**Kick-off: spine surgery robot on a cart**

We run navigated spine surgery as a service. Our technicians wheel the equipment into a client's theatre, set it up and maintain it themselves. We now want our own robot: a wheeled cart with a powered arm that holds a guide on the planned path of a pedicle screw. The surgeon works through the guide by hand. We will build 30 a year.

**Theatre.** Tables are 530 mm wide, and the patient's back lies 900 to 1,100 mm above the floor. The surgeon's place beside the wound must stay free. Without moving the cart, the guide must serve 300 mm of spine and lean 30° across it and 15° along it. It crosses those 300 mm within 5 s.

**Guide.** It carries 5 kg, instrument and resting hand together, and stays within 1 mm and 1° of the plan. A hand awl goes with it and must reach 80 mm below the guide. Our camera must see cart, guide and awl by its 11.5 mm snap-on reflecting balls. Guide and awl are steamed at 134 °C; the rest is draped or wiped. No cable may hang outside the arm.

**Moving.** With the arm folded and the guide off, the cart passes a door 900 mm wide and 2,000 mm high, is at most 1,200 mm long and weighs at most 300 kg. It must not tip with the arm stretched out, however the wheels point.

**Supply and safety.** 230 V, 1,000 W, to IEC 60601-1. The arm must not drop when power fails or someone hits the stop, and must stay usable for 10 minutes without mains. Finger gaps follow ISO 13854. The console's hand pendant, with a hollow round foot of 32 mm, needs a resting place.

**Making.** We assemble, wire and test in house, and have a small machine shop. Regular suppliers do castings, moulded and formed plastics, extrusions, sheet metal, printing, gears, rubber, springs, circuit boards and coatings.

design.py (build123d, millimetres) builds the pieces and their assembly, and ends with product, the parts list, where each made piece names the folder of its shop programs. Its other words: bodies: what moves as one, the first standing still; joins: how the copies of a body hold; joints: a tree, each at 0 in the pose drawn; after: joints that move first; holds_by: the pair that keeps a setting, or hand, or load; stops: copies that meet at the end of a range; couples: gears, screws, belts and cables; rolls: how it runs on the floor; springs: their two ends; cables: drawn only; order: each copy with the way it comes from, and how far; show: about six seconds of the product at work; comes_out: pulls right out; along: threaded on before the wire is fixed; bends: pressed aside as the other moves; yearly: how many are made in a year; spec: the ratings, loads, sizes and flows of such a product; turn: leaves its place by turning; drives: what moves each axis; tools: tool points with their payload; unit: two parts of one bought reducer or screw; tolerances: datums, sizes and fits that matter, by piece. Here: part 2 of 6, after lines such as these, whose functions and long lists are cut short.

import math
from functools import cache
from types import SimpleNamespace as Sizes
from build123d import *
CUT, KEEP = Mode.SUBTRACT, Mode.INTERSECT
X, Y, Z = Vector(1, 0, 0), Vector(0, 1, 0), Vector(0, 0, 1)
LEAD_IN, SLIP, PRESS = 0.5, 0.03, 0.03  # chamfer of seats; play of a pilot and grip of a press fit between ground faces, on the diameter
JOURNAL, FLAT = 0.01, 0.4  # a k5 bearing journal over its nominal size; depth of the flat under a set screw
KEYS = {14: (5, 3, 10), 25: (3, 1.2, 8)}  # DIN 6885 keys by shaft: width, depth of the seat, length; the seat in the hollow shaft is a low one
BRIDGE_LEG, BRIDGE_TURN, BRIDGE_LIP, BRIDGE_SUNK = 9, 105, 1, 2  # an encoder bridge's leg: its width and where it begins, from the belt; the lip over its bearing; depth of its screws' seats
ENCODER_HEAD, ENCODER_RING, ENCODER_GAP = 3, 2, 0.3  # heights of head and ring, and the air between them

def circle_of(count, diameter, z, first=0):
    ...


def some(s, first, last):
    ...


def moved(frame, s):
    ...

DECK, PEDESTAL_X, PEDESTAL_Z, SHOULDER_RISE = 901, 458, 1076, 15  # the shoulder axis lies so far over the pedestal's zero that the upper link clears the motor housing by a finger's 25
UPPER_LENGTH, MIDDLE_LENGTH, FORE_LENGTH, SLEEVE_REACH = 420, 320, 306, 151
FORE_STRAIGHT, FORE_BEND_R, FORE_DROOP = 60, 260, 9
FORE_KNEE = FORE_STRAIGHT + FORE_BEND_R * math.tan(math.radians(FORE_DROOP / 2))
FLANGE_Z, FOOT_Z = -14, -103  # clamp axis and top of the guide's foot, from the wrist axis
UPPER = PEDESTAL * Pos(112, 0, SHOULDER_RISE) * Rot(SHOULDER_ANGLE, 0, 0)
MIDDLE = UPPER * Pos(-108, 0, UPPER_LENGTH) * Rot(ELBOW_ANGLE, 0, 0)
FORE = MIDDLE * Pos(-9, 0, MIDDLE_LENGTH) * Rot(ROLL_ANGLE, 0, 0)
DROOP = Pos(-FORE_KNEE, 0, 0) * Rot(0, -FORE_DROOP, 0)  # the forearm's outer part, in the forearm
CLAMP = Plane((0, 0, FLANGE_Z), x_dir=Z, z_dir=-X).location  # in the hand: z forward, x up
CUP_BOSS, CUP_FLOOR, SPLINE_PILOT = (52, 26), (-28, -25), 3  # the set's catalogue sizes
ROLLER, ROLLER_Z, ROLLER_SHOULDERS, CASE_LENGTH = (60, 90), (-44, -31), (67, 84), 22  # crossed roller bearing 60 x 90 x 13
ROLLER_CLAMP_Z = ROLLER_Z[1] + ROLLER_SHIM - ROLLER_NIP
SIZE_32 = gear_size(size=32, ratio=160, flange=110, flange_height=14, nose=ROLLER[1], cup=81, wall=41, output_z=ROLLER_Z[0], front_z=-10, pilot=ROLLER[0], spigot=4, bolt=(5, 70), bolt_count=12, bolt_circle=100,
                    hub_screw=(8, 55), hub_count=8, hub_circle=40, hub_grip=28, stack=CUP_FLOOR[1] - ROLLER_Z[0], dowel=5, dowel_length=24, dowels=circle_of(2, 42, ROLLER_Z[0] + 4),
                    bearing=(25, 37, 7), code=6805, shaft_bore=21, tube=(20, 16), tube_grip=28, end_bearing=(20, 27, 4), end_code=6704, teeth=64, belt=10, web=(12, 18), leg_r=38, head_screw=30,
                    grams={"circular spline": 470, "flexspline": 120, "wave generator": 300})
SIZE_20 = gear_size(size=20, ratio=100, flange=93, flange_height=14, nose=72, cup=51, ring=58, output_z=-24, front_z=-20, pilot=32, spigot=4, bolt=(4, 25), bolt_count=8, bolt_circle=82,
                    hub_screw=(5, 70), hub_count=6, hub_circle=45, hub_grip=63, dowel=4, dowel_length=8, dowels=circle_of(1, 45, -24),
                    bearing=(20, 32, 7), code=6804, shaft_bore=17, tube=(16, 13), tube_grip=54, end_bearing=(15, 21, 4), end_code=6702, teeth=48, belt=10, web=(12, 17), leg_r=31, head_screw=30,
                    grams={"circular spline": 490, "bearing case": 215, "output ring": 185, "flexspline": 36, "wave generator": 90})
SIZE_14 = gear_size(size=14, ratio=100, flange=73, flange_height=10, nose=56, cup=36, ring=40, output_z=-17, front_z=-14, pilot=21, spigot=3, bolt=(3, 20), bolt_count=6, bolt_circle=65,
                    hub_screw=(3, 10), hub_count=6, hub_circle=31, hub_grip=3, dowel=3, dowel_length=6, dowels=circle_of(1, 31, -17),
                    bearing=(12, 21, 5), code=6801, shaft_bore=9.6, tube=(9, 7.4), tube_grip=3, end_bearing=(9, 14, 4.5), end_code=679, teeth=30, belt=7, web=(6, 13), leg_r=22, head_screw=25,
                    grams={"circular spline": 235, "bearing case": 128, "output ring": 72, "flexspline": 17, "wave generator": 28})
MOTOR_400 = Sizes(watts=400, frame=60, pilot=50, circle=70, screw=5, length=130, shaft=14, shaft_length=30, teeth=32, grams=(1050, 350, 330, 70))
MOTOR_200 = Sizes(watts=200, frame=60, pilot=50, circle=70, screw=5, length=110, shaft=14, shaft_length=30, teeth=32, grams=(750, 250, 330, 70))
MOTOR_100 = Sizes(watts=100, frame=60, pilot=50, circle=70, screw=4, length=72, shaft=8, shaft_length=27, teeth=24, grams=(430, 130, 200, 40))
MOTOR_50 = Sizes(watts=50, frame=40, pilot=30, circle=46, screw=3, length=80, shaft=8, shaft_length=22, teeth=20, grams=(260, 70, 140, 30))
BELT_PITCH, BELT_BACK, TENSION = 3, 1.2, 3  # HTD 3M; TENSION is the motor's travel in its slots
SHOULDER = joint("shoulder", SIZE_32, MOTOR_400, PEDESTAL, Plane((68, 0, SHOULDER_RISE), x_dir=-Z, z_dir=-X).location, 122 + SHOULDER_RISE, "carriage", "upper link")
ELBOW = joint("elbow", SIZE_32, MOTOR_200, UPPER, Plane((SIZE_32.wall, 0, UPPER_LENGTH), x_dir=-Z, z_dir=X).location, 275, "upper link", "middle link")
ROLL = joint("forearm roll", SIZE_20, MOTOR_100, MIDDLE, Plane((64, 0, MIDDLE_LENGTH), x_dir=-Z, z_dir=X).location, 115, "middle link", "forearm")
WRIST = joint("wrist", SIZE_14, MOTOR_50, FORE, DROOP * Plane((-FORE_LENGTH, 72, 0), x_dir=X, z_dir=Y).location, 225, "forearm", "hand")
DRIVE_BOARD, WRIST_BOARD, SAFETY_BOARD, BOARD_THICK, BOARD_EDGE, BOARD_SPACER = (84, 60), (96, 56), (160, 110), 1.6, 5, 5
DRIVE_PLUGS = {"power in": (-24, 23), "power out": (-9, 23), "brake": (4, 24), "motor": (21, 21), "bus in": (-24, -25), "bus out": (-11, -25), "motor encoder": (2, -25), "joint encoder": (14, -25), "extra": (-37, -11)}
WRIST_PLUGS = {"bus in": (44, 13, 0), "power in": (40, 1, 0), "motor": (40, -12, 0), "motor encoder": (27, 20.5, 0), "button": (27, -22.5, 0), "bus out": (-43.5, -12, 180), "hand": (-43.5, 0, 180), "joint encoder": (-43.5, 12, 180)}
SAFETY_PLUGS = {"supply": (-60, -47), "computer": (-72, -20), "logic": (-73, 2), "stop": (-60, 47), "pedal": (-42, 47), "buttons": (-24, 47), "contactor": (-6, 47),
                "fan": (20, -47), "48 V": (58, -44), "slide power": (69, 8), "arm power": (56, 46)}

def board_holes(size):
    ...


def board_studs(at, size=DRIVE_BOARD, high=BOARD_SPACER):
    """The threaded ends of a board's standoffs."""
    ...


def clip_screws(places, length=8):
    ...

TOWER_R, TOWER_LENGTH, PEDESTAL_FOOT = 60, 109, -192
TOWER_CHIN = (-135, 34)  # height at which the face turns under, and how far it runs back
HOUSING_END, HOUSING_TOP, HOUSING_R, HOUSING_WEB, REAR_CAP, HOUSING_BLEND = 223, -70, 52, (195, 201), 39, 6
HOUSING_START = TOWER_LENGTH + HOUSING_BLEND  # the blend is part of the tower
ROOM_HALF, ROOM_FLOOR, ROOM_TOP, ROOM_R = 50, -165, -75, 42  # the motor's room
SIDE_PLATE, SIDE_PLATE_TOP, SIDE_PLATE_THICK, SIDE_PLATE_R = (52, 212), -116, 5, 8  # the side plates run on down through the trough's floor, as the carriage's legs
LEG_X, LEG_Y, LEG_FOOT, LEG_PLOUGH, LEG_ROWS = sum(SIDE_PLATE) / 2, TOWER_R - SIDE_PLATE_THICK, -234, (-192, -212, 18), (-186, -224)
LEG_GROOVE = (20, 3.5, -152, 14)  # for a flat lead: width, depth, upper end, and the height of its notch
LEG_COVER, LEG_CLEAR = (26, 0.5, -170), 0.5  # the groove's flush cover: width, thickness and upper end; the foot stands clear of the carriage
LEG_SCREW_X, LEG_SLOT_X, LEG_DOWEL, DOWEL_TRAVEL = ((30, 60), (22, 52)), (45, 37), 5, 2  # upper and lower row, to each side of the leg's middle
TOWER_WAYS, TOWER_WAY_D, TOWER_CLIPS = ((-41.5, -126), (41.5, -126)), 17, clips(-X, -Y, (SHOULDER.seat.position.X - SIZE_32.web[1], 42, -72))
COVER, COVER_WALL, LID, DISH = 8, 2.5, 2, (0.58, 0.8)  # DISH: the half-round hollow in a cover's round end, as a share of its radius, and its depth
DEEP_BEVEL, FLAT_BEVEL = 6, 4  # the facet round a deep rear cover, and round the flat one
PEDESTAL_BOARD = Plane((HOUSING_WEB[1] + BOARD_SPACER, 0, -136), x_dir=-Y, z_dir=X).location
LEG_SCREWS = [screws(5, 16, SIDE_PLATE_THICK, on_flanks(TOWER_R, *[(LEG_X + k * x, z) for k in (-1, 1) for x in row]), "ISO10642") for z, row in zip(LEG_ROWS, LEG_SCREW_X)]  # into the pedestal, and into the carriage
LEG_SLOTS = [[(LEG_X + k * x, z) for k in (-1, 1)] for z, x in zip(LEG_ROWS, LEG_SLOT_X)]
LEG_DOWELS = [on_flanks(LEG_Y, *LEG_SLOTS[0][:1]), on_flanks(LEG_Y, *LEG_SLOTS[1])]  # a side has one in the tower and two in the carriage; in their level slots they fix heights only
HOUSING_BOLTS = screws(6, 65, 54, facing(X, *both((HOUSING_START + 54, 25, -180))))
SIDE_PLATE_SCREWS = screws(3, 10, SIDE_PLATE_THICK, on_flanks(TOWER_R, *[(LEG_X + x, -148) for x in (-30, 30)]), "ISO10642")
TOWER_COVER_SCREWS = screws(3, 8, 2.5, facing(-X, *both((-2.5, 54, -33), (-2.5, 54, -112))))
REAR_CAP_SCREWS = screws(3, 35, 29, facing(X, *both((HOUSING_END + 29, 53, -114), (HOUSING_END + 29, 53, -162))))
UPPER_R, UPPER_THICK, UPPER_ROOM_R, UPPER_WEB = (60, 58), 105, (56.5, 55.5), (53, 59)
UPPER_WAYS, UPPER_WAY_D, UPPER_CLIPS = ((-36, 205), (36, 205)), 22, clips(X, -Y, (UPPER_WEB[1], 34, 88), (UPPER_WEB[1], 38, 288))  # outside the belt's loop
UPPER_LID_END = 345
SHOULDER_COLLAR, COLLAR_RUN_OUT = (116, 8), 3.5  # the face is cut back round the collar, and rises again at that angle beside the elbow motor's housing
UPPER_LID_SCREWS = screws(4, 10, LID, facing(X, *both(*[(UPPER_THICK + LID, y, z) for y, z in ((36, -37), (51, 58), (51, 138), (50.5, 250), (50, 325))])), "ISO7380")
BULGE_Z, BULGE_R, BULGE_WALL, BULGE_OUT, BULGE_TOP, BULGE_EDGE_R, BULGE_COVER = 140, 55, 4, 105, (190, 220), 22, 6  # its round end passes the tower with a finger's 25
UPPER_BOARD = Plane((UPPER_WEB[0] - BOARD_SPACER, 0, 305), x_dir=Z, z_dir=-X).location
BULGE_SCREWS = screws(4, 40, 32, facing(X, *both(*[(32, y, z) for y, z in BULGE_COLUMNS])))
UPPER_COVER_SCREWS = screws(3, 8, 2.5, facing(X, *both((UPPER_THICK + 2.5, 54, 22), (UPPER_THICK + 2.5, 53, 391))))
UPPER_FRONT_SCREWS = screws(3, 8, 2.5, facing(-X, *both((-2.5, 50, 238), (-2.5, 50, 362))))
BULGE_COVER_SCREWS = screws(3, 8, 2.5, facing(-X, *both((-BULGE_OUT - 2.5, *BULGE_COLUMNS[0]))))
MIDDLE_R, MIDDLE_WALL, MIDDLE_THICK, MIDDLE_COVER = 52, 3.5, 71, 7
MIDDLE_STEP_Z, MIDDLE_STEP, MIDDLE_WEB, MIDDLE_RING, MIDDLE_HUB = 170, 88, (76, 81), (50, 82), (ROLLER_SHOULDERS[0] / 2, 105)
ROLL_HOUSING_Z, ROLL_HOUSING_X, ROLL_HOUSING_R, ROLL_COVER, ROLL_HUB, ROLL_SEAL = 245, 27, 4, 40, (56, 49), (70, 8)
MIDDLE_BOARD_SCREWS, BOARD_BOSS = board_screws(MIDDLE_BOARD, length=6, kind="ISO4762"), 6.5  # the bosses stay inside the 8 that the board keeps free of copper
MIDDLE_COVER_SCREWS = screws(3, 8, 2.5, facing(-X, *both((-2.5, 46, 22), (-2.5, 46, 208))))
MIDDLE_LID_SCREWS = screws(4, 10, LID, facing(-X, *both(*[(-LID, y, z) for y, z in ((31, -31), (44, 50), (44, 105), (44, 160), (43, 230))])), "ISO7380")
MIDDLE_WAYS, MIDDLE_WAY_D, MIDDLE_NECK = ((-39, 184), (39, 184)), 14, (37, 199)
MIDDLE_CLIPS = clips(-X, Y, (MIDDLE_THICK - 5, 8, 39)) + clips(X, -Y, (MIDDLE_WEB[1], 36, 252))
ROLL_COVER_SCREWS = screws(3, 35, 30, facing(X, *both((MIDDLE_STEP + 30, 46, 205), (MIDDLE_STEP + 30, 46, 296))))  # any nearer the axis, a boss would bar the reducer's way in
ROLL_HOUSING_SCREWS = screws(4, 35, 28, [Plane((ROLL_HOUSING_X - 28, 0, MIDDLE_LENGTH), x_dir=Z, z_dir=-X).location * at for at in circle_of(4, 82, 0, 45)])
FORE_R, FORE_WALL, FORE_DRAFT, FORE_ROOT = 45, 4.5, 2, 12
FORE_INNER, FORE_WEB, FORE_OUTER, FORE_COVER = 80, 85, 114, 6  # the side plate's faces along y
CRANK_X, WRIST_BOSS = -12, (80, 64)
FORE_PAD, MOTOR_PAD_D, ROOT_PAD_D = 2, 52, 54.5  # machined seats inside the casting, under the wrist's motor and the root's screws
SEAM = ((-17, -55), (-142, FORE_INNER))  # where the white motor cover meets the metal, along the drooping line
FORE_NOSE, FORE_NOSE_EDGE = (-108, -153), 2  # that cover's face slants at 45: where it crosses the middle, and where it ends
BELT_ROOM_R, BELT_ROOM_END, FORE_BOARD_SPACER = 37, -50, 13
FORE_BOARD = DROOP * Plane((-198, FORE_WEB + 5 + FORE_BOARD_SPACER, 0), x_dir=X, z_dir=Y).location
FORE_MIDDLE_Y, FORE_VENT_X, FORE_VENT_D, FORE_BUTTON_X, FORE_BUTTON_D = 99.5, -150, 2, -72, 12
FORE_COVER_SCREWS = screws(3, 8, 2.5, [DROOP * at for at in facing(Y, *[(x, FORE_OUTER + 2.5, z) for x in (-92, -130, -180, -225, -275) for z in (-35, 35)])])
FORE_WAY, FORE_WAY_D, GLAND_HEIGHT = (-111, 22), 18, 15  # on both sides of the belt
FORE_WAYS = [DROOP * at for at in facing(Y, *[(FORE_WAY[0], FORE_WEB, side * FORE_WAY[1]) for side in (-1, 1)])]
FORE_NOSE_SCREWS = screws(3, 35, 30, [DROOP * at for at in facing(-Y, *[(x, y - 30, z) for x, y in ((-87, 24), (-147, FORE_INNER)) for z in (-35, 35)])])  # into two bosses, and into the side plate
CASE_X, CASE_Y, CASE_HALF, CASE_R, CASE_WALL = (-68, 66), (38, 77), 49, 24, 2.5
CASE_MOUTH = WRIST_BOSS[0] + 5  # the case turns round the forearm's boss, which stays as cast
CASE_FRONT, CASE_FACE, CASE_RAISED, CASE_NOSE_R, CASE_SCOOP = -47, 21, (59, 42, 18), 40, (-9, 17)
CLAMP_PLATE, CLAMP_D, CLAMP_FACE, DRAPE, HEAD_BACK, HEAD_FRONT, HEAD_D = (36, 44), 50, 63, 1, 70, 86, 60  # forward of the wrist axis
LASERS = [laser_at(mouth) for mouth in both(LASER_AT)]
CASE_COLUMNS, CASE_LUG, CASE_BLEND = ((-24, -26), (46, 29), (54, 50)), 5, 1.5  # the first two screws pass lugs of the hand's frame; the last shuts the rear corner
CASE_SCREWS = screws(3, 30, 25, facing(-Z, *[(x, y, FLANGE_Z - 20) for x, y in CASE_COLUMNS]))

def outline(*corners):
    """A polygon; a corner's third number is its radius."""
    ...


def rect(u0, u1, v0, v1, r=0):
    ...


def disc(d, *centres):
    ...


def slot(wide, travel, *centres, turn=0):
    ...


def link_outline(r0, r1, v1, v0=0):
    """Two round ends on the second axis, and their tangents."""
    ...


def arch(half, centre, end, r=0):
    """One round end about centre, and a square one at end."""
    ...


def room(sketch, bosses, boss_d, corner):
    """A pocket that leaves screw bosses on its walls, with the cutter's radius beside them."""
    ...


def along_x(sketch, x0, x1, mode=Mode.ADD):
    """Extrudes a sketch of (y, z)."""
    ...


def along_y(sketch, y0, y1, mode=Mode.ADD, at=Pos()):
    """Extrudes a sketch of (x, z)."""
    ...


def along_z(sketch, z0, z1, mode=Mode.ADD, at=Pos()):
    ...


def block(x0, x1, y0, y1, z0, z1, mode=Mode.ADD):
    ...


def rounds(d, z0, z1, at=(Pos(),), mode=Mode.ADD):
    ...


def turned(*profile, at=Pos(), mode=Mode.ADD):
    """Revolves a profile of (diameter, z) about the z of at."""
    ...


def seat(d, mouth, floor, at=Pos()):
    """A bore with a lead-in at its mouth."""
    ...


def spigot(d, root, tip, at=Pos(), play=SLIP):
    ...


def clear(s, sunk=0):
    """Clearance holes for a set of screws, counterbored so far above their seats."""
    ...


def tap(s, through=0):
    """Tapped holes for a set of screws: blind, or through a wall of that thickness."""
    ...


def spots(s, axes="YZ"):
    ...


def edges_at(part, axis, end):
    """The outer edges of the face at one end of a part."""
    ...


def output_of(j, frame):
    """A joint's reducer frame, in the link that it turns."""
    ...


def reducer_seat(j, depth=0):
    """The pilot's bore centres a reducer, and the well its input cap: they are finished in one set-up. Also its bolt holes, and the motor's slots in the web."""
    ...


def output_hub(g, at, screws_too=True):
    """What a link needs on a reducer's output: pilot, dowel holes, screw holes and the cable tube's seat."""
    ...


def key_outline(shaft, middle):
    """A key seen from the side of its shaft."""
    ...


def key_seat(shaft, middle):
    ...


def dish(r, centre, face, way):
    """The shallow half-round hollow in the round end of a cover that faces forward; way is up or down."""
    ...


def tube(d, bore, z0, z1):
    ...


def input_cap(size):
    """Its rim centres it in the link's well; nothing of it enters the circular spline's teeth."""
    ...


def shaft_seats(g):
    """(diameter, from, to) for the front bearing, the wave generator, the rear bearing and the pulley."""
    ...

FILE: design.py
@cache
def input_shaft(size):
    g = GEARS[size]
    start, f, d = g.front_z, g.flange_height, g.bore
    front, wave, rear, wheel = ([(seat_d, z0), (seat_d, z1)] for seat_d, z0, z1 in shaft_seats(g))
    with BuildPart() as p:
        turned((g.shaft_bore, start), (d - 0.6, start), *front, (d + 3, start + g.width), (d + 3, 0), (d + 4, 0), *wave, (d + 8, f - 4), (d + 8, f - 2.5), (d + 3, f - 2.5), (d + 3, f + 1), *rear, *wheel,
               (d - 0.6, g.pulley_top), (g.shaft_bore, g.pulley_top))
        block(-d, d, d / 2 - FLAT, d, g.pulley_z + 1.5, g.pulley_top - 1.5, CUT)
        if d in KEYS:
            key_seat(d, g.pulley_middle)
    return p.part


@cache
def cable_tube(size):
    """Bonded into the link that it turns with, where its flange stays, and into the encoder bridge's bearing at its other end."""
    g = GEARS[size]
    (d, bore), root, end, journal = g.tube, g.output_z - g.tube_grip, g.tube_end, g.end_bearing[0] - SLIP
    step = [(d - SLIP, g.pulley_top - 0.5), (journal, g.pulley_top)] * (g.end_bearing[0] < d)
    with BuildPart() as p:
        turned((bore, root - 1), (bore + 1, root - 1.5), (d + 3, root - 1.5), (d + 3, root), (d - SLIP, root), *step, (journal, end - 0.3), (journal - 0.6, end), (bore, end))
    return p.part


def bridge_outline(g):
    """From the leg's outer arc to the round about the bearing."""
    far, near = g.leg_r + BRIDGE_LEG / 2, g.encoder_d / 2 + 1
    at = lambda r, a: (r * math.cos(math.radians(a)), r * math.sin(math.radians(a)))
    touch = BRIDGE_TURN - math.degrees(math.acos(near / far))
    with BuildSketch() as s:
        with BuildLine():
            ThreePointArc(at(near, -touch), (near, 0), at(near, touch))
            Line(at(near, touch), at(far, BRIDGE_TURN))
            ThreePointArc(at(far, BRIDGE_TURN), (-far, 0), at(far, -BRIDGE_TURN))
            Line(at(far, -BRIDGE_TURN), at(near, -touch))
        make_face()
    return s.sketch


@cache
def encoder_bridge(size):
    """Stands on the cap, behind the pulley. Its bearing carries the cable tube's end right under the encoder's ring, and the head is pushed against the collar round that bearing."""
    g = GEARS[size]
    far, (_, outside, _) = g.leg_r + BRIDGE_LEG / 2, g.end_bearing
    with BuildPart() as p:
        along_z(bridge_outline(g), g.bridge_z, g.encoder_z)
        along_z((disc(2 * far) - disc(2 * (far - BRIDGE_LEG))) & rect(-far - 1, far * math.cos(math.radians(BRIDGE_TURN)), -far, far), g.cap_top, g.bridge_z)
        rounds(g.encoder_d + 2 * ENCODER_GAP, g.encoder_z, g.encoder_z + BRIDGE_LIP)
        seat(outside, g.bridge_z, g.encoder_z)
        rounds(outside - 1.5, g.encoder_z, g.encoder_z + BRIDGE_LIP, mode=CUT)
        clear(g.bridge_screws, BRIDGE_SUNK)
        clear(g.head_screws)
    return p.part


GEARS = {g.size: g for g in (SIZE_32, SIZE_20, SIZE_14)}


def make_size_32_input_cap():
    return input_cap(32)


def make_size_20_input_cap():
    return input_cap(20)


def make_size_14_input_cap():
    return input_cap(14)


def make_size_32_input_shaft():
    return input_shaft(32)


def make_size_20_input_shaft():
    return input_shaft(20)


def make_size_14_input_shaft():
    return input_shaft(14)


def make_size_32_cable_tube():
    return cable_tube(32)


def make_size_20_cable_tube():
    return cable_tube(20)


def make_size_14_cable_tube():
    return cable_tube(14)


def make_size_32_encoder_bridge():
    return encoder_bridge(32)


def make_size_20_encoder_bridge():
    return encoder_bridge(20)


def make_size_14_encoder_bridge():
    return encoder_bridge(14)


@cache
def make_size_32_output_ring():
    """Between the flexspline and the link; its shoulder, a shim and the link's hub nip the crossed roller bearing's inner ring, which sits on an h5 seat."""
    g, (floor, inside) = SIZE_32, CUP_FLOOR
    with BuildPart() as p:
        rounds(ROLLER_SHOULDERS[0], ROLLER_CLAMP_Z, floor)
        spigot(ROLLER[0], ROLLER_CLAMP_Z, g.output_z + g.spigot, play=JOURNAL)
        spigot(CUP_BOSS[1], floor, inside + 3)
        rounds(g.shaft_bore, g.output_z, 0, mode=CUT)
        rounds(g.dowel, 0, 20, g.dowels, CUT)
        clear(g.hub_screws)
    return p.part


@cache
def make_size_32_cup_plate():
    """The nut of the hub's screws inside the flexspline; it carries the input shaft's front bearing."""
    g, floor = SIZE_32, CUP_FLOOR[1]
    with BuildPart() as p:
        turned((CUP_BOSS[1], floor), (CUP_BOSS[0] - 1, floor), (CUP_BOSS[0], floor + 0.5), (CUP_BOSS[0], g.front_z + g.width), (CUP_BOSS[1], g.front_z + g.width))
        seat(g.outside, g.front_z + g.width, g.front_z)
        rounds(g.outside - 4, g.front_z - 1, g.front_z, mode=CUT)
        rounds(g.dowel, 0, g.dowel_length - g.dowel + 2, g.dowels, CUT)
        tap(g.hub_screws)
    return p.part


@cache
def make_size_32_spacer():
    """From the circular spline to the shim on the crossed roller bearing's outer ring, which the bearing case presses against it."""
    with BuildPart() as p:
        spigot(ROLLER[1], -SPLINE_PILOT, ROLLER_CLAMP_Z, play=0.2)  # loose in the bore: it centres nothing
        rounds(ROLLER_SHOULDERS[1], ROLLER_Z[1], 0, mode=CUT)
    return p.part


@cache
def make_size_32_bearing_case():
    """The nut of the circular spline's bolts, beyond the link's wall. At the elbow it is the collar between the links."""
    g = SIZE_32
    end = -g.wall - CASE_LENGTH
    with BuildPart() as p:
        turned((ROLLER_SHOULDERS[1], end), (g.flange - 2, end), (g.flange, end + 1), (g.flange, -g.wall), (ROLLER_SHOULDERS[1], -g.wall))
        seat(ROLLER[1], -g.wall, ROLLER_Z[0])
        tap(g.bolts)
    return p.part


@cache
def crossed_roller(part):
    (bore, outside), (z0, z1) = ROLLER, ROLLER_Z
    split, race = (bore + outside) / 2 - 3 + 0.2 * (part == "outer"), (z0 + z1) / 2
    edge = bore if part == "inner" else outside
    with BuildPart() as p:
        turned((edge, z0), (split, z0), (split, race - 3), (split + 6, race), (split, race + 3), (split, z1), (edge, z1))
    return p.part


@cache
def component_set(part):
    """The three parts of the bought set of size 32. Teeth and the oval of the wave generator are left off"""
    g, (boss, bore), (floor, inside) = SIZE_32, CUP_BOSS, CUP_FLOOR
    if part == "wave generator":
        return reducer(32, part)
    with BuildPart() as p:
        if part == "circular spline":
            add(reducer(32, part))
            spigot(g.nose, 0, -SPLINE_PILOT)
            rounds(g.cup + 2, -SPLINE_PILOT, 0, mode=CUT)
        else:
            turned((bore, floor), (boss, floor), (boss, inside - 1), (g.cup, inside - 1), (g.cup, g.flange_height - 2), (g.cup - 1.6, g.flange_height - 2), (g.cup - 1.6, inside), (bore, inside))
            rounds(g.dowel, 0, 20, g.dowels, CUT)
            clear(g.hub_screws)
    return p.part


@cache
def reducer(size, part):
    """The five parts of a bought, housed reducer. Teeth, rollers and the oval of the wave generator are left off"""
    g = GEARS[size]
    race = (g.output_z + g.ring_top) / 2 + 1
    roller = (g.ring_top - g.output_z) / 5
    with BuildPart() as p:
        if part == "circular spline":
            turned((g.cup + 0.2, 0), (g.flange, 0), (g.flange, g.flange_height), (g.cup + 0.2, g.flange_height))
            clear(g.bolts)
        elif part == "bearing case":
            gap, wide = g.ring + 0.2, max(g.cup + 2, g.ring + 2)
            turned((gap, g.output_z + 2), (g.nose - 1, g.output_z + 2), (g.nose - SLIP, g.output_z + 2.5), (g.nose - SLIP, 0), (wide, 0), (wide, g.ring_top), (gap, g.ring_top),
                   (gap, race + roller), (gap + 2 * roller, race), (gap, race - roller))
        elif part == "output ring":
            turned((g.outside, g.output_z), (g.ring, g.output_z), (g.ring, race - roller), (g.ring + 2 * roller, race), (g.ring, race + roller), (g.ring, g.ring_top),
                   (g.outside - 3, g.ring_top), (g.outside - 3, g.ring_top - 2), (g.outside, g.ring_top - 2))
            tap(g.hub_screws, through=g.ring_top - g.output_z - 1)
            rounds(g.dowel, 0, g.dowel + 1, g.dowels, CUT)
        elif part == "flexspline":
            boss = g.cup * 0.8
            turned((g.outside - 3, g.ring_top), (boss, g.ring_top), (boss, g.ring_top + 1), (g.cup, g.ring_top + 1), (g.cup, g.flange_height - 2), (g.cup - 1.6, g.flange_height - 2),
                   (g.cup - 1.6, g.ring_top + 2), (g.outside - 3, g.ring_top + 2))
        else:
            turned((g.bore + 5, 0.5), (g.cup - 1.8, 0.5), (g.cup - 1.8, g.flange_height - 4), (g.bore + 5, g.flange_height - 4))
    return p.part


MOTORS = {m.watts: m for m in (MOTOR_400, MOTOR_200, MOTOR_100, MOTOR_50)}


@cache
def motor(watts, part):
    """The four parts of a bought servo motor, from its flange face."""
    m = MOTORS[watts]
    half, brake, encoder, rotor = m.frame / 2, -round(0.58 * m.length), -round(0.83 * m.length), m.frame / 2
    with BuildPart() as p:
        if part == "stator":
            along_z(rect(-half, half, -half, half, 4), brake, 0)
            rounds(m.pilot, 0, 2.5)
            rounds(rotor + 1, brake + 4, -8, mode=CUT)
            rounds(m.screw, 0, -12, circle_of(4, m.circle, 0, 45), CUT)
        elif part == "brake":
            along_z(rect(-half, half, -half, half, 8), encoder, brake)
        elif part == "encoder":
            rounds(m.frame - 4, -m.length, encoder)
        if part == "rotor":
            rounds(m.shaft, -m.length + 5, m.shaft_length)
            rounds(rotor, brake + 4.1, -8.1)
            block(-half, half, m.shaft / 2 - FLAT, half, 6, m.shaft_length, CUT)
            if m.shaft in KEYS:
                key_seat(m.shaft, SIZE_32.pulley_middle - SIZE_32.web[0])
        else:
            rounds(m.shaft + 0.1, -m.length + 4, 3, mode=CUT)
    return p.part


def pulley_r(teeth):
    return teeth * BELT_PITCH / 2 / math.pi - 0.38


def set_screw_at(g, bore):
    """An M3 x 4 set screw in a pulley, with its tip on the shaft's flat."""
    return Plane((0, bore / 2 - FLAT + 4, g.pulley_middle), z_dir=Y).location


@cache
def pulley(size, teeth, bore):
    """Only the motor's pulley has flanges: the belt is hooked over it, and then slides sideways on to the large one."""
    g, r = GEARS[size], pulley_r(teeth)
    with BuildPart() as p:
        with BuildSketch(Plane.XY.offset(g.pulley_z)):
            Circle(r)
            with PolarLocations(r - 0.3, teeth):
                Circle(0.95, mode=CUT)
        extrude(amount=g.pulley_top - g.pulley_z)
        if teeth < g.teeth:
            for z in (g.pulley_z, g.pulley_top - 1):
                rounds(2 * r + 5, z, z + 1)
        rounds(bore, g.pulley_z, g.pulley_top, mode=CUT)
        rounds(3, -5, r, [set_screw_at(g, bore)], CUT)
        if bore in KEYS:
            wide, deep, _ = KEYS[bore]
            block(-wide / 2, wide / 2, deep - wide - bore / 2 - 0.2, 0, g.pulley_z, g.pulley_top, CUT)
    return p.part


def key(shaft):
    wide, deep, _ = KEYS[shaft]
    with BuildPart() as p:
        along_y(key_outline(shaft, SIZE_32.pulley_middle), deep - wide - shaft / 2, deep - shaft / 2)
    return p.part


def belt_length(j):
    a, b = j.gear.teeth * BELT_PITCH, j.motor.teeth * BELT_PITCH
    return BELT_PITCH * round((2 * j.centres + (a + b) / 2 + ((a - b) / math.pi) ** 2 / 4 / j.centres) / BELT_PITCH)


def belt(j):
    g, a, b = j.gear, pulley_r(j.gear.teeth), pulley_r(j.motor.teeth)
    with BuildPart() as p:
        for back, mode in ((BELT_BACK, Mode.ADD), (0, CUT)):
            along_z(link_outline(a + back, b + back, j.centres), g.pulley_z + 1.75, g.pulley_top - 1.75, mode, Rot(0, 0, -90))
    return p.part


@cache
def encoder_ring(size):
    g = GEARS[size]
    return tube(g.encoder_d, g.end_bearing[0] - SLIP, g.tube_end - ENCODER_RING, g.tube_end)


@cache
def encoder_head(size):
    g = GEARS[size]
    far, half, top = -g.leg_r - 2, max(y for _, y in spots(g.head_screws, "XY")) + 4, g.encoder_z + ENCODER_HEAD
    with BuildPart() as p:
        along_z(rect(far, -8, -half, half, 3), g.encoder_z, top)
        rounds(g.encoder_d + 2 * ENCODER_GAP, g.encoder_z, top, mode=CUT)
        clear(g.head_screws)
    return p.part


def board(size, *pegs):
    """pegs: the holes for the large plugs' locating pegs."""
    with BuildPart() as p:
        along_z(rect(-size[0] / 2, size[0] / 2, -size[1] / 2, size[1] / 2, 2), 0, BOARD_THICK)
        along_z(disc(3.2, *board_holes(size)) + disc(3, *pegs), 0, BOARD_THICK, CUT)
    return p.part


@cache
def make_drive_board():
    x, y = DRIVE_PLUGS["motor"]
    return board(DRIVE_BOARD, (x - 8, y - 2.3), (x + 8, y - 2.3))


def make_wrist_board():
    return board(WRIST_BOARD, *[(x + 1.7, y) for x, y, _ in (WRIST_PLUGS["power in"], WRIST_PLUGS["motor"])])


def make_safety_board():
    x, y = SAFETY_PLUGS["48 V"]
    return board(SAFETY_BOARD, (x - 6.2, y - 2.3), (x + 6.2, y - 2.3))


# ================================================================ pedestal
def side_recess():
    (x0, x1), foot = SIDE_PLATE, PEDESTAL_FOOT - 10
    return outline((x0, foot), (x1, foot), (x1, SIDE_PLATE_TOP, SIDE_PLATE_R), (x0, SIDE_PLATE_TOP, SIDE_PLATE_R))


def leg_holes(row, frame=Pos()):
    tap(moved(frame, LEG_SCREWS[row]))
    rounds(LEG_DOWEL, 0, -6, [frame * at for at in LEG_DOWELS[row]], CUT)


def chin(out=0, end=TOWER_LENGTH, r=0):
    """The tower seen from the side, with its face moved out."""
    (z, back), drop = TOWER_CHIN, TOWER_CHIN[0] - PEDESTAL_FOOT
    slope = back / drop
    low = out * (math.hypot(1, slope) - 1) / slope
    top = SHOULDER_RISE + TOWER_R + 5
    return outline((-out, top), (-out, z - low, r), (back - out * math.hypot(1, slope), PEDESTAL_FOOT), (end, PEDESTAL_FOOT), (end, top))


def low_outline(inset=0, floor=PEDESTAL_FOOT, r=0):
    half = TOWER_R - inset
    return outline((-half, floor, r), (half, floor, r), (half, HOUSING_TOP - inset, HOUSING_R - inset), (-half, HOUSING_TOP - inset, HOUSING_R - inset))


def motor_room():
    return outline((-ROOM_HALF, ROOM_FLOOR, 10), (ROOM_HALF, ROOM_FLOOR, 10), (ROOM_HALF, ROOM_TOP, ROOM_R), (-ROOM_HALF, ROOM_TOP, ROOM_R))


def housing_root():
    """The start of the motor's housing on the tower's back, with a blend that runs out in the flanks."""
    with BuildPart() as p:
        along_x(rect(-2 * TOWER_R, 2 * TOWER_R, PEDESTAL_FOOT, 0), TOWER_LENGTH - 1, TOWER_LENGTH)
        along_x(low_outline(), TOWER_LENGTH, HOUSING_START + 1)
        fillet([e for e in p.edges().group_by(Axis.X)[2] if abs(e.center().Y) < TOWER_R + 1 and PEDESTAL_FOOT + 1 < e.center().Z < -1], HOUSING_BLEND)
        block(TOWER_LENGTH, HOUSING_START, -TOWER_R, TOWER_R, PEDESTAL_FOOT, 0, KEEP)
    return p.part


def make_tower():
    web = SHOULDER.seat.position.X - SIZE_32.web[1], SHOULDER.seat.position.X - SIZE_32.web[0]
    with BuildPart() as p:
        along_x(arch(TOWER_R, SHOULDER_RISE, PEDESTAL_FOOT), 0, TOWER_LENGTH)
        along_y(chin(), -TOWER_R, TOWER_R, KEEP)
        add(housing_root())
        along_x(room(arch(TOWER_R - 4, SHOULDER_RISE, -158, 10), spots(TOWER_COVER_SCREWS), 9, 9.5), 0, web[0], CUT)  # belt room
        along_x(motor_room(), web[1], HOUSING_START, CUT)
        along_x(disc(TOWER_WAY_D, *TOWER_WAYS), *web, CUT)
        reducer_seat(SHOULDER)
        for side in (-1, 1):
            along_y(side_recess(), side * TOWER_R, side * (TOWER_R - SIDE_PLATE_THICK), CUT)
        tap(SIDE_PLATE_SCREWS, through=TOWER_R - SIDE_PLATE_THICK - ROOM_HALF)
        tap(HOUSING_BOLTS)
        leg_holes(0)
        tap(clip_screws(TOWER_CLIPS))
        tap(TOWER_COVER_SCREWS)
    return p.part


def hand_hole():
    """Behind each side plate, to the harness"""
    return rect(HOUSING_START + 5, LEG_X + 20, ROOM_FLOOR, -128, 5)


def make_shoulder_motor_housing():
    with BuildPart() as p:
        along_x(low_outline(), HOUSING_START, HOUSING_END)
        along_x(motor_room(), HOUSING_START, HOUSING_WEB[0], CUT)
        along_x(low_outline(11, PEDESTAL_FOOT + 24, 5), HOUSING_WEB[1], HOUSING_END, CUT)
        along_x(rect(-30, 30, -105, -85, 9.5), *HOUSING_WEB, CUT)  # cable way
        for side in (-1, 1):
            along_y(side_recess(), side * TOWER_R, side * (TOWER_R - SIDE_PLATE_THICK), CUT)
            along_y(hand_hole(), side * TOWER_R, side * (ROOM_HALF - 10), CUT)
        tap(LEG_SCREWS[0])
        tap(SIDE_PLATE_SCREWS, through=TOWER_R - SIDE_PLATE_THICK - ROOM_HALF)
        clear(HOUSING_BOLTS, HOUSING_END - HOUSING_START)
        tap(REAR_CAP_SCREWS)
        tap(board_studs(PEDESTAL_BOARD), through=HOUSING_WEB[1] - HOUSING_WEB[0])
    return p.part


def leg_groove():
    wide, _, top, _ = LEG_GROOVE
    return rect(LEG_X - wide / 2, LEG_X + wide / 2, LEG_FOOT - 10, top, 4.5)


def leg_rebate(play=0, foot=LEG_FOOT - 10):
    half, top = LEG_COVER[0] / 2 - play, LEG_COVER[2] - play
    return outline((LEG_X - half, foot), (LEG_X + half, foot), (LEG_X + half, top, 4.5 - play), (LEG_X - half, top, 4.5 - play))


def leg_slots():
    return slot(LEG_DOWEL + SLIP, DOWEL_TRAVEL, *LEG_SLOTS[0], *LEG_SLOTS[1])


@cache
def make_leg_cover():
    """Bonded flush over the lead, and trapped by the carriage's rib and the pedestal. The slot's lip wipes on this"""
    with BuildPart() as p:
        along_y(leg_rebate(0.2, LEG_FOOT + LEG_GROOVE[3]), -LEG_Y - LEG_COVER[1], -LEG_Y)
    return p.part


@cache
def make_side_plate():
    """Drawn on the near side; turned round, it serves the far side too. Its slanted ends plough the slot's lip aside."""
    half, top, r, (high, low, back), (wide, deep, _, notch) = SIDE_PLATE[1] - LEG_X - 0.4, SIDE_PLATE_TOP - 0.4, SIDE_PLATE_R - 0.4, LEG_PLOUGH, LEG_GROOVE
    side = [(wide / 2, LEG_FOOT + notch, 3), (wide / 2, LEG_FOOT + LEG_CLEAR, 0), (half - back, LEG_FOOT + LEG_CLEAR, 2), (half - back, low, 3), (half, high, 3), (half, top, r)]
    with BuildPart() as p:
        along_y(outline(*[(LEG_X + x, z, r) for x, z, r in side], *[(LEG_X - x, z, r) for x, z, r in side[::-1]]), -TOWER_R, -LEG_Y)
        along_y(leg_groove(), -LEG_Y - deep, -LEG_Y, CUT)
        along_y(leg_rebate(), -LEG_Y - LEG_COVER[1], -LEG_Y, CUT)
        along_y(leg_slots(), -TOWER_R, -LEG_Y, CUT)
        for s in (SIDE_PLATE_SCREWS, *LEG_SCREWS):
            clear(s)
    return p.part


def make_tower_cover():
    with BuildPart() as p:
        along_x(arch(TOWER_R, SHOULDER_RISE, PEDESTAL_FOOT), -COVER, 40)
        along_y(chin(COVER, 40, 30), -TOWER_R, TOWER_R, KEEP)
        front = [f for f in p.faces() if f.normal_at().X < -0.5]
        fillet([e for f in front for e in f.edges() if abs(e.center().Y) > TOWER_R - 0.1 or e.center().Z > 1], 5)
        along_y(chin(), -TOWER_R - 1, TOWER_R + 1, CUT)
        along_x(room(arch(TOWER_R - 5, SHOULDER_RISE, -128, 5), spots(TOWER_COVER_SCREWS), 10, 2), COVER_WALL - COVER, 0, CUT)
        dish(TOWER_R, SHOULDER_RISE, -COVER, 1)
        clear(TOWER_COVER_SCREWS, COVER)
    return p.part


def make_pedestal_rear_cover():
    end = HOUSING_END + REAR_CAP
    with BuildPart() as p:
        along_x(low_outline(), HOUSING_END, end)
        chamfer([e for e in edges_at(p, Axis.X, -1) if e.center().Z > PEDESTAL_FOOT + 1], DEEP_BEVEL)
        hollow = room(low_outline(4, PEDESTAL_FOOT + COVER_WALL, 3), spots(REAR_CAP_SCREWS), 10, 2)
        along_x(hollow, HOUSING_END, end - DEEP_BEVEL, CUT)
        along_x(hollow & low_outline(DEEP_BEVEL), end - DEEP_BEVEL, end - 4, CUT)
        clear(REAR_CAP_SCREWS, REAR_CAP)
    return p.part


# ================================================================ upper link
def beside_bulge():
    return rect(-2 * BULGE_R, 2 * BULGE_R, -2 * BULGE_R, UPPER_LENGTH) - arch(BULGE_R, BULGE_Z, UPPER_LENGTH) - disc(SHOULDER_COLLAR[0])


def make_upper_link():
    hub, g, deep = output_of(SHOULDER, UPPER), SIZE_32, SHOULDER_COLLAR[1]
    belt_side = room(room(link_outline(*UPPER_ROOM_R, UPPER_LENGTH), spots(UPPER_COVER_SCREWS), 9, 9.5), spots(UPPER_LID_SCREWS), 14, 9.5)
    with BuildPart() as p:
        along_x(link_outline(*UPPER_R, UPPER_LENGTH), 0, UPPER_THICK)
        with BuildPart(mode=CUT):
            along_x(beside_bulge(), 0, deep)
            along_y(outline((0, -BULGE_Z), (deep, -BULGE_Z), (deep, BULGE_Z), (0, BULGE_Z + deep / math.tan(math.radians(COLLAR_RUN_OUT)))), -2 * BULGE_R, 2 * BULGE_R, KEEP)
        along_x(belt_side, UPPER_WEB[1], UPPER_THICK, CUT)
        along_x(room(arch(BULGE_R - BULGE_WALL, BULGE_Z, 352, 10), spots(BULGE_SCREWS) + spots(UPPER_FRONT_SCREWS)[:2], 12, 9.5), 0, UPPER_WEB[0], CUT)
        along_x(disc(86), g.hub_grip, UPPER_WEB[1], CUT)
        along_x(disc(g.flange + 2) - disc(ROLLER_SHOULDERS[0]), 0, CASE_LENGTH - 2, CUT)  # room for the shoulder's bearing case
        along_x(disc(UPPER_WAY_D, *UPPER_WAYS), *UPPER_WEB, CUT)
        output_hub(g, hub)
        reducer_seat(ELBOW)
        clear(BULGE_SCREWS, UPPER_WEB[1] - BULGE_SCREWS.grip)
        for s in (UPPER_COVER_SCREWS, UPPER_FRONT_SCREWS, UPPER_LID_SCREWS):
            tap(s)
        for s in (board_studs(UPPER_BOARD), clip_screws(UPPER_CLIPS)):
            tap(s, through=UPPER_WEB[1] - UPPER_WEB[0])
    return p.part

def make_upper_lid():
    """Closes the belt room to a box that is stiff in torsion, under the rear cover"""
    with BuildPart() as p:
        along_x(link_outline(UPPER_R[0] - 4.5, UPPER_R[1] - 4.5, UPPER_LENGTH) & rect(-70, 70, -70, UPPER_LID_END), UPPER_THICK, UPPER_THICK + LID)
        along_x(Sketch() + [rect(y - 9, y + 9, z - 16, z + 16, 5) for y, z in spots(UPPER_COVER_SCREWS)[:2]], UPPER_THICK, UPPER_THICK + LID, CUT)
        clear(UPPER_LID_SCREWS)
    return p.part


def bulge_side(out=0, top=None):
    """The elbow motor's housing seen from the side, grown by out; with top, the link's face up to there as well."""
    slope = (BULGE_TOP[1] - BULGE_TOP[0]) / BULGE_OUT
    rise = out * (math.hypot(1, slope) - slope)
    foot = [(-out, BULGE_TOP[1] + rise), (-out, top), (5, top), (5, 60)] if top else [(0, BULGE_TOP[1]), (0, 60)]
    return outline((-BULGE_OUT - out, 60), (-BULGE_OUT - out, BULGE_TOP[0] + rise, BULGE_EDGE_R + out), *foot)


def make_elbow_motor_housing():
    with BuildPart() as p:
        along_x(arch(BULGE_R, BULGE_Z, BULGE_TOP[1]), -BULGE_OUT, 0)
        along_x(room(arch(BULGE_R - BULGE_WALL, BULGE_Z, 260), spots(BULGE_SCREWS), 11, 6.5), -BULGE_OUT, 0, CUT)
        along_y(bulge_side(), -BULGE_R, BULGE_R, KEEP)
        tap(BULGE_SCREWS)
        tap(BULGE_COVER_SCREWS)
    return p.part


def make_upper_front_cover():
    top = 368
    with BuildPart() as hollow:
        along_x(room(arch(BULGE_R - 5, BULGE_Z, 354, 4), spots(BULGE_COVER_SCREWS) + spots(UPPER_FRONT_SCREWS)[:2], 11, 2), -BULGE_OUT - 10, 0)
        along_y(bulge_side(BULGE_COVER - COVER_WALL, top), -BULGE_R, BULGE_R, KEEP)
    with BuildPart() as p:
        along_x(arch(BULGE_R, BULGE_Z, top), -BULGE_OUT - BULGE_COVER, 0)
        along_y(bulge_side(BULGE_COVER, top), -BULGE_R, BULGE_R, KEEP)
        front = [f for f in p.faces() if f.normal_at().X < -0.2]
        fillet([e for f in front for e in f.edges() if abs(e.center().Y) > BULGE_R - 0.1 or e.center().Z < BULGE_Z], 3)
        along_y(bulge_side(), -BULGE_R - 1, BULGE_R + 1, CUT)
        add(hollow.part, mode=CUT)
        along_x(disc(SIZE_32.flange + 1, (0, UPPER_LENGTH)), -BULGE_COVER, 0, CUT)
        dish(BULGE_R, BULGE_Z, -BULGE_OUT - BULGE_COVER, -1)
        clear(UPPER_FRONT_SCREWS, BULGE_COVER)
        clear(BULGE_COVER_SCREWS, BULGE_COVER)
    return p.part


def make_upper_rear_cover():
    with BuildPart() as p:
        along_x(link_outline(UPPER_R[0] - 1, UPPER_R[1] - 1, UPPER_LENGTH), UPPER_THICK, UPPER_THICK + COVER)
        chamfer(edges_at(p, Axis.X, -1), FLAT_BEVEL)
        along_x(room(link_outline(UPPER_R[0] - 4, UPPER_R[1] - 4, UPPER_LENGTH), spots(UPPER_COVER_SCREWS), 12, 6.5), UPPER_THICK, UPPER_THICK + COVER - 3, CUT)
        clear(UPPER_COVER_SCREWS, COVER)
    return p.part


# ================================================================ middle link
def roll_housing_side(play=0):
    return outline((-10, ROLL_HOUSING_Z + play), (ROLL_HOUSING_X, ROLL_HOUSING_Z + play, ROLL_HOUSING_R), (ROLL_HOUSING_X, 400), (-10, 400))


def middle_room():
    """For the board and the motor"""
    inner, (neck, step), end = MIDDLE_R - MIDDLE_WALL, MIDDLE_NECK, ROLL_HOUSING_Z - 5
    plain = arch(inner, 0, step, 9.5) + rect(-neck, neck, 0, end, 9.5)
    return room(room(plain, spots(MIDDLE_COVER_SCREWS)[:2], 9, 9.5), spots(MIDDLE_LID_SCREWS)[:-2], 14, 9.5)


def make_middle_link():
    inner, floor, g = MIDDLE_R - MIDDLE_WALL, MIDDLE_THICK - 5, SIZE_32
    with BuildPart() as p:
        along_x(link_outline(MIDDLE_R, MIDDLE_R, MIDDLE_LENGTH), 0, MIDDLE_THICK)
        along_x(arch(MIDDLE_R, MIDDLE_LENGTH, MIDDLE_STEP_Z), MIDDLE_THICK, MIDDLE_STEP)
        for r, x in (MIDDLE_RING, MIDDLE_HUB):
            along_x(disc(2 * r), MIDDLE_THICK, x)
        along_y(roll_housing_side(), -MIDDLE_R, MIDDLE_R, CUT)
        along_x(middle_room(), 0, floor, CUT)
        along_x(rect(-MIDDLE_NECK[0], MIDDLE_NECK[0], MIDDLE_STEP_Z + 3, ROLL_HOUSING_Z - 5, 9.5), floor, MIDDLE_WEB[0], CUT)
        along_x(disc(60), floor, MIDDLE_HUB[1] - g.hub_grip, CUT)
        along_x(room(arch(inner, MIDDLE_LENGTH, MIDDLE_STEP_Z + 3.5, 5), spots(ROLL_COVER_SCREWS), 9, 4.5), MIDDLE_WEB[1], MIDDLE_STEP, CUT)
        along_x(disc(MIDDLE_WAY_D, *MIDDLE_WAYS), floor, MIDDLE_WEB[1], CUT)
        output_hub(g, output_of(ELBOW, MIDDLE))
        reducer_seat(ROLL, ROLL.seat.position.X - ROLL_HOUSING_X)
        for s in (MIDDLE_COVER_SCREWS, MIDDLE_LID_SCREWS, ROLL_COVER_SCREWS, ROLL_HOUSING_SCREWS, clip_screws(MIDDLE_CLIPS)):
            tap(s)
        rounds(BOARD_BOSS, -BOARD_THICK, -BOARD_THICK - BOARD_SPACER, MIDDLE_BOARD_SCREWS.at)
        tap(MIDDLE_BOARD_SCREWS)
    return p.part


def make_middle_lid():
    """Closes the link to a box that is stiff in torsion, under the front cover"""
    with BuildPart() as p:
        along_x(arch(MIDDLE_R - 3.5, 0, ROLL_HOUSING_Z - 5, 5), -LID, 0)
        along_x(Sketch() + [rect(y - 7, y + 7, z - 9, z + 9, 3) for y, z in spots(MIDDLE_COVER_SCREWS)], -LID, 0, CUT)
        clear(MIDDLE_LID_SCREWS)
    return p.part


def make_roll_housing():
    axis = Plane((0, 0, MIDDLE_LENGTH), z_dir=X).location
    with BuildPart() as p:
        along_x(arch(MIDDLE_R, MIDDLE_LENGTH, ROLL_HOUSING_Z + 0.3), -MIDDLE_COVER, ROLL_HOUSING_X)
        fillet([e for e in edges_at(p, Axis.X, 0) if e.center().Z > ROLL_HOUSING_Z + 1], 4)
        along_y(roll_housing_side(0.3), -MIDDLE_R - 1, MIDDLE_R + 1, KEEP)
        along_x(rect(-44, 44, ROLL_HOUSING_Z + 8, 276, 6.5), -2, ROLL_HOUSING_X, CUT)
        rounds(ROLL_HUB[0] + 2, -MIDDLE_COVER, ROLL_HOUSING_X, [axis], CUT)
        seat(ROLL_SEAL[0], ROLL_HOUSING_X, ROLL_HOUSING_X - 20, axis)
        clear(ROLL_HOUSING_SCREWS, 7)
    return p.part


def make_roll_hub():
    """Carries the forearm through the roll housing; drawn in the reducer's frame"""
    g = SIZE_20
    front = g.output_z - ROLL_HUB[1]
    with BuildPart() as p:
        turned((0, front), (ROLL_HUB[0] - 1, front), (ROLL_HUB[0], front + 0.5), (ROLL_HUB[0], g.output_z - 1), (ROLL_HUB[0] - 2, g.output_z), (0, g.output_z))
        spigot(g.outside, front, front - 5)
        output_hub(g, Pos())
        rounds(g.dowel, 0, g.dowel + 1, [Pos(g.hub_circle / 2, 0, front)], CUT)
    return p.part


def make_middle_front_cover():
    with BuildPart() as p:
        along_x(arch(MIDDLE_R, 0, ROLL_HOUSING_Z), -MIDDLE_COVER, 0)
        fillet([e for e in edges_at(p, Axis.X, 0) if e.center().Z < ROLL_HOUSING_Z - 1], 4)
        along_x(room(arch(MIDDLE_R - 3, 0, ROLL_HOUSING_Z - 4, 4), spots(MIDDLE_COVER_SCREWS), 11, 2), COVER_WALL - MIDDLE_COVER, 0, CUT)
        dish(MIDDLE_R, 0, -MIDDLE_COVER, -1)
        clear(MIDDLE_COVER_SCREWS, MIDDLE_COVER)
    return p.part


def roll_cover_body(inset):
    top, start = MIDDLE_STEP + ROLL_COVER - inset, MIDDLE_STEP_Z + inset
    with BuildPart() as p:
        along_x(arch(MIDDLE_R - inset, MIDDLE_LENGTH, start), MIDDLE_STEP, top)
        along_y(outline((MIDDLE_STEP, start), (MIDDLE_STEP + 8, start), (top, start + 13), (top, 400), (MIDDLE_STEP, 400)), -MIDDLE_R - 1, MIDDLE_R + 1, KEEP)
        chamfer(edges_at(p, Axis.X, -1), DEEP_BEVEL - 0.6 * inset)
    return p.part


def make_roll_drive_cover():
    with BuildPart() as p:
        add(roll_cover_body(0))
        with BuildPart(mode=CUT):
            add(roll_cover_body(COVER_WALL))
            rounds(9, ROLL_COVER, -ROLL_COVER_SCREWS.grip, ROLL_COVER_SCREWS.at, CUT)
        clear(ROLL_COVER_SCREWS, ROLL_COVER)
    return p.part


# ================================================================ forearm
def fore_half_height(y, r=FORE_R):
    a = math.radians(FORE_DRAFT)
    return r / math.cos(a) - y * math.tan(a)


@cache
def fore_body(inset=0, y1=FORE_OUTER, start=0, length=FORE_LENGTH):
    """The forearm's D section, round toward the near side, along its bent line."""
    r, a = FORE_R - inset, math.radians(FORE_DRAFT)
    touch, end = (r * math.sin(a), r * math.cos(a)), fore_half_height(y1, r)
    with BuildSketch() as section:
        with BuildLine():
            Polyline((touch[0], -touch[1]), (y1, -end), (y1, end), touch)
            ThreePointArc(touch, (-r, 0), (touch[0], -touch[1]))
        make_face()
    bend_end = FORE_KNEE - FORE_STRAIGHT
    with BuildPart() as p:
        along_x(section.sketch, -FORE_STRAIGHT, start)
        revolve(Plane.YZ.offset(-FORE_STRAIGHT) * section.sketch, Axis((-FORE_STRAIGHT, 0, -FORE_BEND_R), -Y), FORE_DROOP)
        extrude(DROOP * (Plane.YZ.offset(-bend_end) * section.sketch), length - bend_end, dir=-Plane(DROOP).x_dir)
    return p.part


def crank(inset=0):
    """What the crank's slanted face leaves, seen from above."""
    x, y = CRANK_X - inset * math.sqrt(2), FORE_OUTER + FORE_COVER
    return outline((5, -60), (5, 0), (x, 0), (x - y, y), (-500, y), (-500, -60))


def ahead_of_seam(shift=0):
    return outline(*[(x - shift, y) for x, y in SEAM], (-500, SEAM[-1][1]), (-500, SEAM[0][1]))


@cache
def fore_outside():
    """The forearm as one lump, before the near side is cut back for the motor cover and the end effector."""
    with BuildPart() as p:
        add(fore_body())
        along_z(crank(), -150, 60, KEEP)
        along_x(disc(2 * FORE_R), -FORE_STRAIGHT, 0)
        tip = [(0, 0), (fore_half_height(0), 0), (fore_half_height(FORE_OUTER), FORE_OUTER), (0, FORE_OUTER)]
        at = DROOP * Pos(-FORE_LENGTH, 0, 0)
        revolve(at * (Plane.ZY * outline(*tip)), Axis(at.position, -Y), 180)
    return p.part


def fore_seats(stock=0):
    """The pads stand proud of the cored walls, and are faced from behind through their own openings"""
    face = SIZE_14.web[0]
    with BuildPart() as p:
        along_z(slot(MOTOR_PAD_D, TENSION, (WRIST.centres, 0)), face - stock, face + FORE_PAD + 1, at=WRIST.seat)
        along_x(disc(ROOT_PAD_D), -FORE_ROOT - FORE_PAD - stock, 1 - FORE_ROOT)
    return p.part


@cache
def fore_hollow():
    """The motor's room and the cut-back near side, round the wrist boss and the cover's screw bosses"""
    with BuildPart() as p:
        add(fore_body(FORE_WALL, FORE_INNER, -FORE_ROOT, 200))
        along_z(outline((0, -60), (0, 0), (CRANK_X - 7, 0), (CRANK_X - 7 - FORE_INNER, FORE_INNER), (-500, FORE_INNER), (-500, -60)), -150, 60, KEEP)
        along_x(disc(2 * (FORE_R - FORE_WALL) - 1), -FORE_STRAIGHT, -FORE_ROOT)
        along_z(ahead_of_seam(), -70, 70, at=DROOP)
        rounds(WRIST_BOSS[0], WRIST_BOSS[1] - 72, FORE_INNER - 72, [WRIST.seat], CUT)
        add(fore_seats(), mode=CUT)
        for at in FORE_NOSE_SCREWS.at[:2]:
            rounds(12, -FORE_NOSE_SCREWS.grip, (DROOP.inverse() * at).position.Y - FORE_INNER, [at], CUT)
    return p.part


def belt_room():
    """Seen from the near side, about the drooping line."""
    return Rot(0, 0, -90) * room(arch(BELT_ROOM_R, -FORE_LENGTH, BELT_ROOM_END, 7), [(-z, x) for x, z in spots(moved(DROOP.inverse(), FORE_COVER_SCREWS), "XZ")], 8, 5.5)


def on_side_plate(x, side):
    """A place on the side plate's top or underside, square to its drafted face."""
    return DROOP * Pos(x, FORE_MIDDLE_Y, side * fore_half_height(FORE_MIDDLE_Y)) * Rot(90 - side * (90 + FORE_DRAFT), 0, 0)


FORE_BUTTON, FORE_VENT = on_side_plate(FORE_BUTTON_X, 1), on_side_plate(FORE_VENT_X, -1)


def make_forearm():
    g, hub = SIZE_20, output_of(ROLL, FORE)
    front, pads = g.output_z - ROLL_HUB[1], board_studs(FORE_BOARD, WRIST_BOARD, FORE_BOARD_SPACER)
    with BuildPart() as p:
        add(fore_outside())
        add(fore_hollow(), mode=CUT)
        along_y(belt_room(), FORE_WEB, FORE_OUTER, CUT, DROOP)
        rounds(8, -pads.grip, -pads.grip - 5, pads.at)
        rounds(FORE_WAY_D, 0, FORE_INNER - FORE_WEB, FORE_WAYS, CUT)  # M18 x 1.5
        seat(g.outside, front, front - FORE_ROOT - FORE_PAD, hub)
        clear(moved(hub, g.hub_screws))
        rounds(g.dowel, 0, -g.dowel - 1, [hub * Pos(g.hub_circle / 2, 0, front)], CUT)
        reducer_seat(WRIST, 8)
        rounds(FORE_VENT_D, 1, -7, [FORE_VENT * at for count, d in ((1, 0), (6, 10), (12, 20)) for at in circle_of(count, d, 0)], CUT)
        rounds(FORE_BUTTON_D, 1, -7, [FORE_BUTTON], CUT)  # M12 x 1
        for s in (FORE_COVER_SCREWS, some(FORE_NOSE_SCREWS, 0, 2), pads):
            tap(s)
        tap(some(FORE_NOSE_SCREWS, 2, 4), through=FORE_WEB - FORE_INNER)
    return p.part


def fore_nose_body(inset):
    middle, end, near, far = FORE_NOSE[0] + inset * math.sqrt(2), FORE_NOSE[1] + inset, -FORE_R - 10, FORE_INNER + 10
    with BuildPart() as p:
        add(fore_body(inset, far, 0, 200))
        along_z(outline((0, near), (middle - near, near), (end, middle - end, 5 - inset), (end, far), (0, far)), -70, 70, KEEP, DROOP)
        if not inset:
            cut_faces = [f for f in p.faces() if f.normal_at().X < -0.5]
            fillet([e for f in cut_faces for e in f.edges() if sum(e.is_same(o) for h in cut_faces for o in h.edges()) == 1 and e.center().Y < far - 1], FORE_NOSE_EDGE)
    return p.part


def make_forearm_motor_cover():
    s = FORE_NOSE_SCREWS
    with BuildPart() as p:
        add(fore_nose_body(0))
        with BuildPart(mode=CUT):
            add(fore_nose_body(COVER_WALL))
            rounds(10, 40, 0, s.at, CUT)
            rounds(12, 0, -s.grip + 14, s.at, CUT)
        along_z(ahead_of_seam(0.4), -70, 70, KEEP, DROOP)
        rounds(8, 0, -s.grip, s.at)
        clear(s, 60)
    return p.part


def side_cover_outline():
    return Rot(0, 0, -90) * arch(fore_half_height(FORE_OUTER), -FORE_LENGTH, BELT_ROOM_END + 1, 5)


def side_cover_pocket():
    return Rot(0, 0, -90) * arch(30, -FORE_LENGTH, BELT_ROOM_END - 5, 6.5)


def make_forearm_side_cover():
    """Of metal, so that it closes the forearm's outer part to a box. Drawn along that part."""
    with BuildPart() as p:
        along_y(side_cover_outline(), FORE_OUTER, FORE_OUTER + FORE_COVER)
        fillet(edges_at(p, Axis.Y, -1), 4)
        along_y(side_cover_pocket(), FORE_OUTER, FORE_OUTER + FORE_COVER - 2, CUT)
        clear(moved(DROOP.inverse(), FORE_COVER_SCREWS), FORE_COVER)
    return p.part


# ================================================================ end effector
def nose_outline(inset):
    """The case from the front: round about the clamp, with tangents up to the raised panel."""
    r, top, low = CASE_NOSE_R - inset, CASE_RAISED[1] - inset, inset - 44
    centre = Vector(0, FLANGE_Z)

    def touch(point, side):
        way = Vector(point) - centre
        return centre + way.normalized().rotate(Axis.Z, side * math.degrees(math.acos(r / way.length))) * r

    high, under = (CASE_FACE + 3 + inset / 2, top), (CASE_Y[0] + 7, low)
    with BuildSketch() as s:
        with BuildLine():
            Polyline(touch(under, -1), under, (under[0], top), high, touch(high, 1))
            ThreePointArc(touch(high, 1), (-r, FLANGE_Z), touch(under, -1))
        make_face()
        fillet(s.vertices().sort_by_distance((*high, 0))[0], 12 - inset)
    return s.sketch


@cache
def case_body(inset):
    rear, half, r = (v - inset for v in CASE_RAISED)
    front, face = CASE_FRONT + inset, CASE_FACE + inset
    with BuildPart() as nose:
        along_x(nose_outline(inset), front, rear)
        along_z(outline((front, -45), (CASE_SCOOP[0] - 2 - inset, -45), (CASE_SCOOP[1] - inset * 0.7, face, 28 + inset), (rear + 1, face), (rear + 1, 50), (front, 50)), -60, 60, KEEP)
        along_y(outline((front - 1, -60), (0, -60), (30, inset - 46), (rear, inset - 46, r), (rear, half + 0.5, r), (front - 1, half + 0.5)), -45, 50, KEEP)
        fillet([e for e in edges_at(nose, Axis.X, 0) if e.center().Y < CASE_Y[0] + 6], 4 - inset)
        if not inset:
            scoop = [f for f in nose.faces() if abs(f.normal_at().Z) < 0.001 and f.normal_at().Y < -0.1 and f.normal_at().X > -0.001]
            fillet([e for f in scoop for e in f.edges() if sum(e.is_same(o) for h in scoop for o in h.edges()) == 1], CASE_BLEND)
    with BuildPart() as p:
        along_y(rect(CASE_X[0] + inset, CASE_X[1] - inset, inset - CASE_HALF, CASE_HALF - inset, CASE_R - inset), CASE_Y[0] + inset, CASE_Y[1] - inset)
        fillet(edges_at(p, Axis.Y, 0), 6 - inset)
        fillet(edges_at(p, Axis.Y, -1), 3 - inset)
        add(nose.part)
    return p.part


def case_half(side):
    columns = [Pos(x, y, FLANGE_Z) for x, y in CASE_COLUMNS]
    with BuildPart() as p:
        add(case_body(0))
        with BuildPart(mode=CUT):
            add(case_body(CASE_WALL))
            rounds(8.6, side * CASE_LUG, side * 70, columns, CUT)
        block(-80, 80, -60, 90, FLANGE_Z + side * 0.15, side * 80, KEEP)
        along_y(arch(CASE_MOUTH / 2, 0, FLANGE_Z - 1) if side > 0 else disc(CASE_MOUTH), CASE_Y[1] - 5, CASE_Y[1], CUT)
        rounds(CLAMP_D + 1, CLAMP_PLATE[1], CLAMP_FACE, [CLAMP], CUT)
        if side > 0:
            rounds(4, CASE_LUG, CASE_LUG + 7, columns, CUT)  # for inserts
            rounds(2, CASE_LUG, 70, columns[:1], CUT)
        else:
            rounds(8.6, -CASE_LUG, CASE_LUG, columns[-1:])
            clear(CASE_SCREWS, 30)
            for at in LASERS:
                along_z(rect(-7, 7, -1.5, 1.5, 1), -18, -1, CUT, at)
    return p.part


def make_upper_case():
    return case_half(1)
